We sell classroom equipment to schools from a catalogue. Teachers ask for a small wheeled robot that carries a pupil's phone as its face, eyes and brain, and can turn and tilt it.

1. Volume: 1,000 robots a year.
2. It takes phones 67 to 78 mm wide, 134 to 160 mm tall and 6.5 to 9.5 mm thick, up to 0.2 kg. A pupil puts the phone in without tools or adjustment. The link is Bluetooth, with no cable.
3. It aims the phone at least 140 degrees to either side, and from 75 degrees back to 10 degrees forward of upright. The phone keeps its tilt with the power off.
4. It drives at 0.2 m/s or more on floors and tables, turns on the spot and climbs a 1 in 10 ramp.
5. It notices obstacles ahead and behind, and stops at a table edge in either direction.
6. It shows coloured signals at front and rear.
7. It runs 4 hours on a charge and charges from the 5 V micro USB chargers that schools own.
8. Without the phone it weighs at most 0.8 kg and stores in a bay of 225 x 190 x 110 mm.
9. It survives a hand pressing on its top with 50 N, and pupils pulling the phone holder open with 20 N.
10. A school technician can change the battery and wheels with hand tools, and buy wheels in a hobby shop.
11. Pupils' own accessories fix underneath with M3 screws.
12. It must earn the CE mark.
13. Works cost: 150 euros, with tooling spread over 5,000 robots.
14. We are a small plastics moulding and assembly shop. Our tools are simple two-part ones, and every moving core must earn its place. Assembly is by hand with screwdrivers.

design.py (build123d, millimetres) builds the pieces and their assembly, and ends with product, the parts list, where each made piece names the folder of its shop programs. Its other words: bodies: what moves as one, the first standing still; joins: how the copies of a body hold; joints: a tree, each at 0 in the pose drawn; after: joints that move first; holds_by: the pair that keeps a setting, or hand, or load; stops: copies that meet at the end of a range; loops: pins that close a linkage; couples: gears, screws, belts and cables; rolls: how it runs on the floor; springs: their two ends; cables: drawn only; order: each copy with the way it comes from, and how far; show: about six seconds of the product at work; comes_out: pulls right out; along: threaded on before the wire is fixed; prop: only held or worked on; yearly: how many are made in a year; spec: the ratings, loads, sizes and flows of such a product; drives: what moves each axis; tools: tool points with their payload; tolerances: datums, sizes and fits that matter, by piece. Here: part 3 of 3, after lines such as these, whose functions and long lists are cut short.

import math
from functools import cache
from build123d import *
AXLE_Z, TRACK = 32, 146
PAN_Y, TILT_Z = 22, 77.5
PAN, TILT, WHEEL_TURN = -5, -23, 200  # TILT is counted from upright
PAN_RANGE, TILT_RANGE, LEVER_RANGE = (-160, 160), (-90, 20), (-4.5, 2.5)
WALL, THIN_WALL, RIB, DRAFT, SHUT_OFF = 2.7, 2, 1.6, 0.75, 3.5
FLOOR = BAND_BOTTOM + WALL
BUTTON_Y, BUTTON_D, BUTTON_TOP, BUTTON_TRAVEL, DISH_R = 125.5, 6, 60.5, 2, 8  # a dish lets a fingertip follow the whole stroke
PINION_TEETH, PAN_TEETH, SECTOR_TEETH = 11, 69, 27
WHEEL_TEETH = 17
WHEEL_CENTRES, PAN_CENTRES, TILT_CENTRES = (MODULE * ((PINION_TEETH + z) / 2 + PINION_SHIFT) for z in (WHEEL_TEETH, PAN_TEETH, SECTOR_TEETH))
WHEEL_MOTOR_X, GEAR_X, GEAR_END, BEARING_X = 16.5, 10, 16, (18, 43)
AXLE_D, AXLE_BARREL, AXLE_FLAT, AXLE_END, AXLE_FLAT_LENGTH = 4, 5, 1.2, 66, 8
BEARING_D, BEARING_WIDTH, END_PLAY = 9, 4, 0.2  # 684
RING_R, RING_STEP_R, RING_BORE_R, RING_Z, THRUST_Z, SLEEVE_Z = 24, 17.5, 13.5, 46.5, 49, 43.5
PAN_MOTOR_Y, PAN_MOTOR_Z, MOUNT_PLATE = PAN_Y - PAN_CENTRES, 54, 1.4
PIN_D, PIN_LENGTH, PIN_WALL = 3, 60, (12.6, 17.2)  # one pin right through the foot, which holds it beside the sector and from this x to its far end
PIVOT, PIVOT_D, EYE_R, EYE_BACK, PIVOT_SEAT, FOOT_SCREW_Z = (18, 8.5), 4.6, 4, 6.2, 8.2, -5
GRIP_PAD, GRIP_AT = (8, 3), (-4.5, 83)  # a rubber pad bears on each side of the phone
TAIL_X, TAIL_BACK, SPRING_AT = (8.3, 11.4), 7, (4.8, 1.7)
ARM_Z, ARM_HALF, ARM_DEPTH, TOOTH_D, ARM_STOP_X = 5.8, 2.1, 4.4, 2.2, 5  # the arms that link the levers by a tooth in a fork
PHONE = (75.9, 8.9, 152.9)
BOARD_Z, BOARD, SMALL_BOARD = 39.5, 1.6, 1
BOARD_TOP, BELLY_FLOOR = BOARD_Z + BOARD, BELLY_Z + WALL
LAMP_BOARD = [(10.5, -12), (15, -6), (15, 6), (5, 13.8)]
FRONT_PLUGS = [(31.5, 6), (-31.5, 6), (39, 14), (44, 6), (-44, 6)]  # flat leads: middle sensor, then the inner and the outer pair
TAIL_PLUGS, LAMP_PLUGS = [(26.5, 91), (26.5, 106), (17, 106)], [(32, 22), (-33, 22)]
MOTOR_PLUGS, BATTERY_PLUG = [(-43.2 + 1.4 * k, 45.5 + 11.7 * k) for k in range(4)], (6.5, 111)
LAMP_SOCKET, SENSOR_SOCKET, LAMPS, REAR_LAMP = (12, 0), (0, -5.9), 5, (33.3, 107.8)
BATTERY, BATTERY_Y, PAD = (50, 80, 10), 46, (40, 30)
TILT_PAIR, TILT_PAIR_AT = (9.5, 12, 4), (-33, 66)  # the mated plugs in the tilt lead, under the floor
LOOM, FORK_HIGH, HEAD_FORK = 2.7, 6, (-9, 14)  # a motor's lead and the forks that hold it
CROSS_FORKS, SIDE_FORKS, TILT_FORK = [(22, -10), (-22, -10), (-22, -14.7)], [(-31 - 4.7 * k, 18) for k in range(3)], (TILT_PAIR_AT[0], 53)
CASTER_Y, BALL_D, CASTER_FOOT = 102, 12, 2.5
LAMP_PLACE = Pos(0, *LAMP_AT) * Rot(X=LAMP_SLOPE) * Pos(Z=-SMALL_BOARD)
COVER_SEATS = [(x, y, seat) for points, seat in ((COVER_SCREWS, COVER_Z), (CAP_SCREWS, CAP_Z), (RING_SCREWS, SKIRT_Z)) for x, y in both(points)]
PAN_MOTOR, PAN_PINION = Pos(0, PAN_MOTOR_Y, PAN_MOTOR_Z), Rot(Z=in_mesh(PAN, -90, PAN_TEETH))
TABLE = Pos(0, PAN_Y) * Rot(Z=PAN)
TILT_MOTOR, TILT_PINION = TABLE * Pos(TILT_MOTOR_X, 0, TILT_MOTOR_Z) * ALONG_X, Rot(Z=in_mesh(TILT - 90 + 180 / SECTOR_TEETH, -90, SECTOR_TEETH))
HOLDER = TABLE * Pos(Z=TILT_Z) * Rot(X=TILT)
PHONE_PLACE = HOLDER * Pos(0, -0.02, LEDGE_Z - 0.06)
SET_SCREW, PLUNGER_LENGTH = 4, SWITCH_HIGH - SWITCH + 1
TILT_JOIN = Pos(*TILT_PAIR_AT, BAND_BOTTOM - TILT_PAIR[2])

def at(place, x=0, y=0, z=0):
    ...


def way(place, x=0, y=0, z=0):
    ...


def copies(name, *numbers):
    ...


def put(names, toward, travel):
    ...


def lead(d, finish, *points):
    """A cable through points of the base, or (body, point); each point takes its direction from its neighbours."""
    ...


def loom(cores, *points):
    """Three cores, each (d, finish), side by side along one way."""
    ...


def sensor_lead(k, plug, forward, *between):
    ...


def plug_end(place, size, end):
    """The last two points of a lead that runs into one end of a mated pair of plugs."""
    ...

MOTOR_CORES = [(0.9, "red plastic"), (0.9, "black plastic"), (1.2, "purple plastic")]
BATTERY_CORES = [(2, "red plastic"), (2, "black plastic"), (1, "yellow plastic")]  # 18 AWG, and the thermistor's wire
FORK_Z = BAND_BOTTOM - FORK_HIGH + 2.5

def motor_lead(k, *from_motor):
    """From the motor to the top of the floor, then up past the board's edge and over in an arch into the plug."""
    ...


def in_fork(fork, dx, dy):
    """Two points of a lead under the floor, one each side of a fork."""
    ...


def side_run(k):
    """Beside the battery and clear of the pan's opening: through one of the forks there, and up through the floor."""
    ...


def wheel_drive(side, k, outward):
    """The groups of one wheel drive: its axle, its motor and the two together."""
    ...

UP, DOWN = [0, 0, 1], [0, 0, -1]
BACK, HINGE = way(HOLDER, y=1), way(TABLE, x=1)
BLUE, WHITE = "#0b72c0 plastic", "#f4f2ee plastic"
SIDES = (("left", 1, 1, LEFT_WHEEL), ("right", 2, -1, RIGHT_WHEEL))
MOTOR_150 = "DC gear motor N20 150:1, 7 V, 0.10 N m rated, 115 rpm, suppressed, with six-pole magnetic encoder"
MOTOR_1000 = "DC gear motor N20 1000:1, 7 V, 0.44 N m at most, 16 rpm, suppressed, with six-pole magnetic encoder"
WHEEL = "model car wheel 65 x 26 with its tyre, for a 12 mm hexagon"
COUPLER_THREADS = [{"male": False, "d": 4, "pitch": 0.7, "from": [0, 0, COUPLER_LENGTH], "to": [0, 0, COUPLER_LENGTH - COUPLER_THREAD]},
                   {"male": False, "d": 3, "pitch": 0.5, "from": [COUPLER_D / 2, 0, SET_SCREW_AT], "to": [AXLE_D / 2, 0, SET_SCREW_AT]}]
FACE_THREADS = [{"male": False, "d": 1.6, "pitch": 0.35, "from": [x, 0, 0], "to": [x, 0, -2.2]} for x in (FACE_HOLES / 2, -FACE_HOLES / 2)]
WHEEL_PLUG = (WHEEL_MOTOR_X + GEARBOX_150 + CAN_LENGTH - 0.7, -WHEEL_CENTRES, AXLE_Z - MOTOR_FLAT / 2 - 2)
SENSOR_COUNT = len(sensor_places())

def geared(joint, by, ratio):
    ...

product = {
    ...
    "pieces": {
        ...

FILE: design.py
        **{f"{name} pinion": {"folder": "brass_pinion", "material": "brass C360", "finish": "brass"} for name in ("Wheel", "Tilt")},
        "Wheel gear": {"folder": "wheel_gear", "material": "acetal (POM)", "finish": "white plastic"},
        "Axle": {"folder": "axle", "material": "free-cutting steel 11SMnPb30", "finish": "blackened steel"},
        "Pan motor mount": {"folder": "pan_motor_mount", "material": "ABS", "finish": WHITE},
        "Pan gear": {"folder": "pan_gear", "material": "acetal (POM)", "finish": "white plastic"},
        "Pan retainer": {"folder": "pan_retainer", "material": "acetal (POM)", "finish": "white plastic"},
        "Turntable": {"folder": "turntable", "material": "ABS", "finish": BLUE},
        "Cheek": {"folder": "cheek", "material": "ABS", "finish": BLUE},
        "Tilt sector": {"folder": "tilt_sector", "material": "PA6-GF30", "finish": BLUE},
        "Holder front": {"folder": "holder_front", "material": "ABS", "finish": BLUE},
        "Holder back": {"folder": "holder_back", "material": "ABS", "finish": BLUE},
        "Left lever": {"folder": "left_lever", "material": "PA6-GF30", "finish": BLUE},
        "Right lever": {"folder": "right_lever", "material": "PA6-GF30", "finish": BLUE},
        "Clamp spring": {"folder": "clamp_spring", "material": "spring steel", "finish": "steel"},
        "Main board": {"folder": "main_board", "material": "FR4", "finish": "green plastic"},
        "Lamp board": {"folder": "lamp_board", "material": "FR4", "finish": "green plastic"},
        "Infrared sensor board": {"folder": "sensor_board", "material": "FR4", "finish": "black plastic"},
        "Wheel gearmotor": {"bought": MOTOR_150, "finish": "steel", "material": "steel", "grams": 17.4},
        "Wheel motor shaft": {"bought": MOTOR_150, "finish": "steel", "material": "steel", "grams": 0.6},
        "Pan gearmotor": {"bought": MOTOR_150, "finish": "steel", "material": "steel", "grams": 17.4, "threads": FACE_THREADS},
        "Pan motor shaft": {"bought": MOTOR_150, "finish": "steel", "material": "steel", "grams": 0.6},
        "Tilt gearmotor": {"bought": MOTOR_1000, "finish": "steel", "material": "steel", "grams": 18},
        "Tilt motor shaft": {"bought": MOTOR_1000, "finish": "steel", "material": "steel", "grams": 0.6},
        "Rim": {"bought": WHEEL, "material": "ABS", "finish": WHITE, "grams": 12},
        "Tyre": {"bought": WHEEL, "material": "rubber NR", "finish": "black rubber", "grams": 20},
        "Coupler": {"bought": "brass wheel coupler, 4 mm bore to 12 mm hexagon, 18 long", "material": "brass C360", "finish": "brass", "grams": 14, "threads": COUPLER_THREADS},
        "Battery": {"bought": "lithium polymer battery 105080, 3.7 V 5 Ah, 7.5 A lasting, with protection circuit, thermistor and JST VH plug", "finish": "aluminium", "grams": 95},
        "Battery pad": {"bought": "self-adhesive foam pad 40 x 30 x 6", "material": "foam", "finish": "black rubber", "grams": 1},
        "Tilt plug": {"bought": "wire-to-wire plug and socket, keyed, six poles at 1.25 mm, 1 A", "material": "PA6", "finish": "white plastic", "grams": 0.4},
        "Power switch": {"bought": "latching push switch 7 x 7, 30 V 0.1 A", "finish": "black plastic", "grams": 0.8},
        "Switch plunger": {"bought": "latching push switch 7 x 7, 30 V 0.1 A", "finish": "white plastic", "grams": 0.1},
        "Bluetooth module": {"bought": "Bluetooth Low Energy module 18 x 25.5 x 3.1, 3.3 V, with antenna", "finish": "steel", "grams": 3},
        "Phone": {"bought": "smartphone 5.5 inch", "prop": True, "finish": "black plastic", "grams": 150},
        "Phone display": {"bought": "smartphone 5.5 inch", "prop": True, "finish": "#0894e6 plastic", "material": "glass", "grams": 12},
        "Bearing inner ring": {"bought": "BEARING 684"},
        "Bearing outer ring": {"bought": "BEARING 684"},
        "Caster ball": {"bought": f"BALL {BALL_D}"},
        "Hinge pin": {"bought": f"ISO2338 {PIN_D}x{PIN_LENGTH}"},
        "Grip pad": {"bought": f"FOOT {GRIP_PAD[0]}x{GRIP_PAD[1]}"},
        "Accessory insert": {"bought": "INSERT M3x4"},
        "Set screw, thread lock": {"bought": f"ISO4026 M3x{SET_SCREW}"},
        "Wheel screw, nylon patch": {"bought": "ISO7045 M4x8"},
        "Motor screw, nylon patch": {"bought": "ISO7045 M1.6x3"},
        "Pivot screw": {"bought": "TAPPING 2.2x16"},
        **{f"{name} screw": {"bought": "TAPPING 2.9x9.5"} for name in ("Shell", "Belly")},
        **{f"{name} screw": {"bought": "TAPPING 2.2x6.5"} for name in ("Cover", "Caster", "Board", "Mount", "Retainer", "Turntable", "Cheek", "Foot")},
    },
    "bodies": {
        "base": ["Chassis-1"],
        **{f"{side} wheel": [f"{name}-{k}" for name in ("Axle", "Wheel gear", "Coupler", "Set screw, thread lock", "Rim", "Tyre", "Wheel screw, nylon patch")] + copies("Bearing inner ring", 2 * k - 1, 2 * k) for side, k, _, _ in SIDES},
        **{f"{side} motor": [f"Wheel motor shaft-{k}", f"Wheel pinion-{k}"] for side, k, _, _ in SIDES},
        "caster": ["Caster ball-1"],
        "button": ["Switch plunger-1", "Power button-1"],
        "pan motor": ["Pan motor shaft-1", "Pan pinion-1"],
        "turntable": ["Pan gear-1", "Turntable-1", "Pan retainer-1", "Tilt gearmotor-1", *copies("Retainer screw", 1, 2), *copies("Turntable screw", 1, 2, 3, 4),
                      *copies("Cheek", 1, 2), *copies("Cheek screw", 1, 2, 3, 4)],
        "tilt motor": ["Tilt motor shaft-1", "Tilt pinion-1"],
        "holder": ["Holder back-1", "Holder front-1", "Tilt sector-1", "Clamp spring-1", "Foot screw-1", "Hinge pin-1", *copies("Pivot screw", 1, 2)],
        "left lever": ["Left lever-1", "Grip pad-1"],
        "right lever": ["Right lever-1", "Grip pad-2"],
        "phone": ["Phone-1", "Phone display-1"],
    },
    "joins": [
        # The flats carry the gears' torque. Each pinion's collar stops on the end of its flat; the floor's slots shut in the wheel gears, the turntable the pan pinion.
        # The brass pinions are slid on with retaining compound, so that no pressing force goes through their gearboxes.
        *([f"Wheel pinion-{k}", f"Wheel motor shaft-{k}", "glue"] for k in (1, 2)),
        ["Tilt pinion-1", "Tilt motor shaft-1", "glue"],
        ["Pan pinion-1", "Pan motor shaft-1", "press"],
        *([f"Wheel gear-{k}", f"Axle-{k}", "press"] for k in (1, 2)),
        *([f"Bearing inner ring-{n}", f"Axle-{(n + 1) // 2}", "press"] for n in (1, 2, 3, 4)),  # a light push fit against the axle's shoulder
        *([name, "Belly cover-1", "press"] for name in copies("Accessory insert", 1, 2, 3, 4)),  # knurled and melted in
        ["Hinge pin-1", "Tilt sector-1", "press"],
        ["Grip pad-1", "Left lever-1", "glue"],
        ["Grip pad-2", "Right lever-1", "glue"],
        ["Tilt plug-1", "Chassis-1", "press"],
        ["Battery pad-1", "Battery-1", "glue"],  # the pad is drawn as the floor squeezes it
        ["Power switch-1", "Main board-1", "solder"],
        ["Bluetooth module-1", "Main board-1", "solder"],
        ["Power button-1", "Switch plunger-1", "press"],
    ],
    "joints": [
        *({"name": f"{side} wheel", "type": "hinge", "on": "base", "moves": f"{side} wheel", "at": [x * BEARING_X[1], 0, AXLE_Z], "axis": [1, 0, 0]} for side, _, x, _ in SIDES),
        *({"name": f"{side} motor", "type": "hinge", "on": "base", "moves": f"{side} motor", "at": [x * WHEEL_MOTOR_X, -WHEEL_CENTRES, AXLE_Z], "axis": [1, 0, 0]} for side, _, x, _ in SIDES),
        {"name": "caster", "type": "hinge", "on": "base", "moves": "caster", "at": [0, CASTER_Y, BALL_D / 2], "axis": [1, 0, 0]},  # the ball rolls every way
        {"name": "button", "type": "slide", "on": "base", "moves": "button", "at": [0, BUTTON_Y, BUTTON_TOP], "axis": DOWN, "range": [0, BUTTON_TRAVEL], "holds_by": ["Switch plunger-1", "Power switch-1"]},
        {"name": "pan", "type": "hinge", "on": "base", "moves": "turntable", "at": [0, PAN_Y, THRUST_Z], "axis": UP, "range": [limit - PAN for limit in PAN_RANGE]},
        {"name": "pan motor", "type": "hinge", "on": "base", "moves": "pan motor", "at": at(PAN_MOTOR), "axis": UP},
        {"name": "tilt", "type": "hinge", "on": "turntable", "moves": "holder", "at": at(HOLDER), "axis": HINGE, "range": [limit - TILT for limit in TILT_RANGE]},
        {"name": "tilt motor", "type": "hinge", "on": "turntable", "moves": "tilt motor", "at": at(TILT_MOTOR), "axis": HINGE},
        {"name": "phone", "type": "slide", "on": "holder", "moves": "phone", "at": at(PHONE_PLACE), "axis": way(HOLDER, z=1), "range": [0, 95], "comes_out": True},
        *({"name": f"{side} lever", "type": "hinge", "on": "holder", "moves": f"{side} lever", "at": at(HOLDER, x * PIVOT[0], SPRING_AT[0], PIVOT[1]), "axis": way(HOLDER, y=x),
           "range": list(LEVER_RANGE), "after": {"phone": 95}} for side, _, x, _ in SIDES),
    ],
    "stops": [
        {"joint": "tilt", "at": TILT_RANGE[0] - TILT, "between": ["Holder back-1", "Turntable-1"]},
        {"joint": "tilt", "at": TILT_RANGE[1] - TILT, "between": ["Holder front-1", "Turntable-1"]},
        *({"joint": f"{side} lever", "at": end, "between": [f"{side.title()} lever-1", "Holder front-1"]} for side, _, _, _ in SIDES for end in LEVER_RANGE),
    ],
    "loops": [{"between": ["right lever", "left lever"], "type": "slot", "along": way(HOLDER, x=1), "at": at(HOLDER, 0, -ARM_DEPTH / 2, ARM_Z), "axis": BACK}],
    "couples": [
        *({"follows": f"{side} motor", "drive": f"{side} wheel", "ratio": -WHEEL_TEETH / PINION_TEETH, "between": [f"Wheel pinion-{k}", f"Wheel gear-{k}"]} for side, k, _, _ in SIDES),
        {"follows": "pan motor", "drive": "pan", "ratio": -PAN_TEETH / PINION_TEETH, "between": ["Pan pinion-1", "Pan gear-1"]},
        {"follows": "tilt motor", "drive": "tilt", "ratio": -SECTOR_TEETH / PINION_TEETH, "between": ["Tilt pinion-1", "Tilt sector-1"]},
    ],
    "drives": [
        *(geared(f"{side} wheel", [f"Wheel gearmotor-{k}", f"Wheel motor shaft-{k}"], WHEEL_TEETH / PINION_TEETH) for side, k, _, _ in SIDES),
        geared("pan", ["Pan gearmotor-1", "Pan motor shaft-1"], PAN_TEETH / PINION_TEETH),
        {"joint": "tilt", "by": ["Tilt gearmotor-1", "Tilt motor shaft-1"], "rated": 0.3, "peak": 0.44, "speed": 39},  # its bridge chops at 0.125 A, which is 0.2 N m at the gearbox
    ],
    "tools": [{"on": "Phone-1", "at": at(PHONE_PLACE, 0, -PHONE[1] / 2, PHONE[2] / 2), "payload_kg": 0.2}],
    "rolls": {"along": [0, -1, 0], "wheels": [["left wheel", "Tyre-1"], ["right wheel", "Tyre-2"], ["caster", "Caster ball-1"]]},
    "tolerances": {"Axle": {"features": [{"at": [0, AXLE_D / 2, x + BEARING_WIDTH / 2], "size": "js6"} for x in BEARING_X]}},  # the seats of the miniature bearings
    "springs": [{"copy": "Clamp spring-1", "from": ["right lever", at(HOLDER, -TAIL_X[0], *SPRING_AT)], "to": ["left lever", at(HOLDER, TAIL_X[0], *SPRING_AT)]}],
    # Rails: the 3.7 V battery (7.5 A lasting; 18 AWG lead with its thermistor, 7 A plug J2, 7 A fuse) is charged at 1 A from the 5 V micro USB socket. Nearly empty, it gives 3.4 A lasting and 6.1 A with every motor held.
    #   7 V, 1 A lasting and 2.1 A at a stall, from the step-up converter feeds two dual bridges; a suppressor diode takes what the motors give back. 3.3 V, 0.8 A from the buck-boost converter feeds logic, encoders, sensors and lamps.
    # Bridge 1 drives the left wheel (plug J3) and the pan (J4), 1.3 A together. Bridge 2 has a shunt for each half: 0.67 A for the right wheel (J5), 0.125 A for the tilt (J6), which spares its gearbox.
    #   Each six-wire lead also carries its encoder's supply and two channels. Pan and tilt find their zero on their stops, where the encoder stands still; the controller then keeps 5 degrees off the tilt's stops.
    # Eight flat leads (J7 to J14) join the infrared sensors to the I2C multiplexer, two more (J15, J16) the lamp board. The power switch enables both converters; without 3.3 V the bridges sleep, so it cuts the drives.
    # Behind the belly cover a finger reaches the battery's plug, under the main board, and the pair of plugs in the tilt lead, so that battery and head come off with the upper shell in place.
    "cables": [
        *motor_lead(0, WHEEL_PLUG, (37.5, -13.5, 20.5), (31, -11, 19.5), *in_fork(CROSS_FORKS[0], -1, 0), *in_fork(CROSS_FORKS[1], -1, 0), (-32, -6.5, FORK_Z), (-37.8, 1, FORK_Z), (-35.5, 9, FORK_Z), *side_run(0),
                    (-34, 40.5, FLOOR + 4), (-44, 41, FLOOR + 6)),
        *motor_lead(1, (0, PAN_MOTOR_Y - 6, 29), (-1, PAN_MOTOR_Y - 5.5, 23), (-7, -20, 20), (-14, -15.5, FORK_Z), *in_fork(CROSS_FORKS[2], -1, 0), (-33, -10, FORK_Z), (-40.6, 0, FORK_Z), (-39, 9, FORK_Z), *side_run(1),
                    (-36.5, 43, FLOOR + 2.2), (-43, 49.5, FLOOR + 3)),
        *motor_lead(2, (-WHEEL_PLUG[0], *WHEEL_PLUG[1:]), (-40.5, -12, 21), (-42.5, -6, FORK_Z), (-43.5, 1, FORK_Z), (-42.3, 9, FORK_Z), *side_run(2), (-39.5, 42, FLOOR + 3.5), (-38, 52, FLOOR + 6), (-42.5, 61, FLOOR + 5)),
        *loom(MOTOR_CORES, ("turntable", at(TILT_MOTOR, 7, 0, -26.8)), *(("turntable", at(TABLE, *point)) for point in (
              (-14.8, 12, 56), *((HEAD_FORK[0] + dx, HEAD_FORK[1], THRUST_Z + THIN_WALL + FORK_HIGH - 2.5) for dx in (-2.5, 0, 2.5)), (-2.7, 11.8, 54.3), (-3.5, 6.5, 51), (-3, 1.5, 46), (0, 0, 42))),
              (4, 21, 34), (4, 25, 26), (-3, 30, 22.3), (-14, 36, 22.1), (-25, 43, 22.1), (-31.5, 47.5, 21), *in_fork(TILT_FORK, 0, 1), plug_end(TILT_JOIN, TILT_PAIR, -1)[1]),
        *motor_lead(3, *plug_end(TILT_JOIN, TILT_PAIR, 1)[::-1], (-33, 81, 22.6), (-34, 83.5, FLOOR), (-40, 80, FLOOR + 5)),
        *loom(BATTERY_CORES, (-10, BATTERY_Y + BATTERY[1] / 2, 18.8), (-13, 93, 20.5), (-20.5, 102, 18), (-19, 113, 14), (-9, 121, 13), (1.5, 120.5, 13.3), (6.3, 114.3, 17.5), (*BATTERY_PLUG, 26), (*BATTERY_PLUG, BOARD_Z - 1)),
        sensor_lead(0, FRONT_PLUGS[0], -1, (28, -12, 43), (21.5, -22, 42), (18.5, -28, 40), (14, -30.5, 37), (8.5, -30.8, 35.5), (2, -35, 34), (0, -41, 33.5)),
        sensor_lead(1, FRONT_PLUGS[2], -1, (38, 2, 44), (36, -14, 43), (31.5, -28, 41.5), (28.5, -35.5, 39.5), (24.3, -38.5, 37.5)),
        sensor_lead(2, FRONT_PLUGS[1], -1, (-29, -12, 43), (-31, -28, 41.5), (-28.5, -35.5, 39.5), (-24.3, -38.5, 37.5)),
        sensor_lead(3, FRONT_PLUGS[3], -1, (43.5, -12, 42), (37, -23, 41.5), (33, -28.5, 39)),
        sensor_lead(4, FRONT_PLUGS[4], -1, (-43.5, -12, 42), (-37, -23, 41.5), (-33, -28.5, 39)),
        sensor_lead(5, TAIL_PLUGS[0], 1, (24, 104, 45), (21, 118, 44), (18.5, 128.5, 42.5), (17.5, 131.5, 38.5), (12, 134.8, 36), (4, 135.5, 35)),
        sensor_lead(6, TAIL_PLUGS[1], 1, (26, 117, 43), (25.5, 123.5, 42), (25.8, 125, 38)),
        sensor_lead(7, TAIL_PLUGS[2], 1, (13, 117, 44), (0, 119.5, 44), (-16, 120, 44), (-24.5, 123.3, 42.3), (-25.8, 125, 38)),
        *(lead(0.3, "white plastic", (x, y, BOARD_TOP + 0.6), (x, y - 5, BOARD_TOP + 1), (0.9 * x, 4, 45), (0.75 * x, -16, 47), (0.6 * x, -27, 47.5), at(LAMP_PLACE, math.copysign(LAMP_BOARD[1][0] + 1.5, x), 0, -1),
               at(LAMP_PLACE, math.copysign(LAMP_SOCKET[0] + 1.5, x), 0, -0.9)) for x, y in LAMP_PLUGS),
    ],
    "order": [
        {"put": ["Chassis-1"]},
        *wheel_drive("left", 1, 1), *wheel_drive("right", 2, -1),

        put(copies("Infrared sensor board", *range(1, SENSOR_COUNT + 1)), UP, 30),
        {"group": "cover", "steps": [{"put": ["Drive cover-1"]}, put("Pan motor mount-1", UP, 15), put(copies("Mount screw", 1, 2, 3), UP, 15), put(["Pan gearmotor-1", "Pan motor shaft-1"], DOWN, 40),
                                     put(copies("Motor screw, nylon patch", 1, 2), UP, 15), put("Pan pinion-1", UP, 12)]},
        put("@cover", UP, 40), put(copies("Cover screw", *range(1, len(COVER_SEATS) + 1)), UP, 20),
        put("Lamp board-1", way(LAMP_PLACE, z=1), 20),
        {"group": "board", "steps": [{"put": ["Main board-1"]}, put("Bluetooth module-1", UP, 10), put(["Power switch-1", "Switch plunger-1"], UP, 10), put("Power button-1", UP, 10)]},
        put("@board", UP, 30), put(copies("Board screw", 1, 2, 3, 4), UP, 20),
        put("Upper shell-1", UP, 45), put(copies("Shell screw", 1, 2, 3, 4, 5, 6), DOWN, 35),
        {"group": "hinge", "steps": [{"put": ["Tilt sector-1"]}, put("Hinge pin-1", way(TABLE, x=-1), 50)]},
        *({"group": f"{side} lever", "steps": [{"put": [f"{side.title()} lever-1"]}, put(f"Grip pad-{k}", way(HOLDER, x=-x), 12)]} for side, k, x, _ in SIDES),
        {"group": "holder", "steps": [{"put": ["Holder front-1"]}, put("@hinge", BACK, 25), put("@left lever", BACK, 25), put("@right lever", BACK, 25), put("Clamp spring-1", BACK, 15),
                                      put("Holder back-1", BACK, 25), put([*copies("Pivot screw", 1, 2), "Foot screw-1"], BACK, 25)]},
        {"group": "tilt motor", "steps": [{"put": ["Tilt gearmotor-1", "Tilt motor shaft-1"]}, put("Tilt pinion-1", HINGE, 10)]},
        {"group": "pan gear", "steps": [{"put": ["Pan gear-1"]}, put("@tilt motor", UP, 30)]},
        {"group": "head", "steps": [{"put": ["Turntable-1"]}, put("@holder", UP, 35),
                                    *({"put": [f"Cheek-{k}"], "path": [[0, 0, 13], way(TABLE, x=30 * x)]} for _, k, x, _ in SIDES), put(copies("Cheek screw", 1, 2, 3, 4), DOWN, 15),
                                    put("@pan gear", DOWN, 30), put(copies("Turntable screw", 1, 2, 3, 4), DOWN, 25)]},
        put("@head", UP, 35), put("Pan retainer-1", DOWN, 30), put(copies("Retainer screw", 1, 2), DOWN, 35), put("Tilt plug-1", DOWN, 15),
        {"group": "belly", "steps": [{"put": ["Belly cover-1"]}, put(copies("Accessory insert", 1, 2, 3, 4), DOWN, 10), put("Caster ball-1", UP, 25), put("Caster socket-1", UP, 25),
                                     put(copies("Caster screw", 1, 2), DOWN, 12), put("Battery-1", UP, 25), put("Battery pad-1", UP, 10)]},
        put("@belly", DOWN, 25), put(copies("Belly screw", 1, 2, 3, 4), DOWN, 20),
        *(step for side, k, x, wheel in SIDES for step in (
            put(f"Coupler-{k}", [x, 0, 0], 15), put(f"Set screw, thread lock-{k}", way(wheel, x=1), 8),
            put([f"Rim-{k}", f"Tyre-{k}"], [x, 0, 0], 25), put(f"Wheel screw, nylon patch-{k}", [x, 0, 0], 20))),
        put(["Phone-1", "Phone display-1"], way(HOLDER, z=1), 100),
    ],
    "show": [
        {"move": {"roll": 120, "tilt": 25}, "light": True, "seconds": 1.3},
        {"move": {"pan": 100}, "seconds": 1.2},
        {"move": {"pan": -80, "tilt": 38}, "seconds": 1.8},
        {"move": {"pan": 0, "tilt": -30}, "seconds": 1.2},
        {"move": {"roll": 0, "tilt": 0}, "seconds": 1.2},
    ],
    "spec": {"size": [200, 172, None], "grams": 700, "volts": 3.7, "watts": 4, "run_hours": 4},  # watts and hours are estimates
}
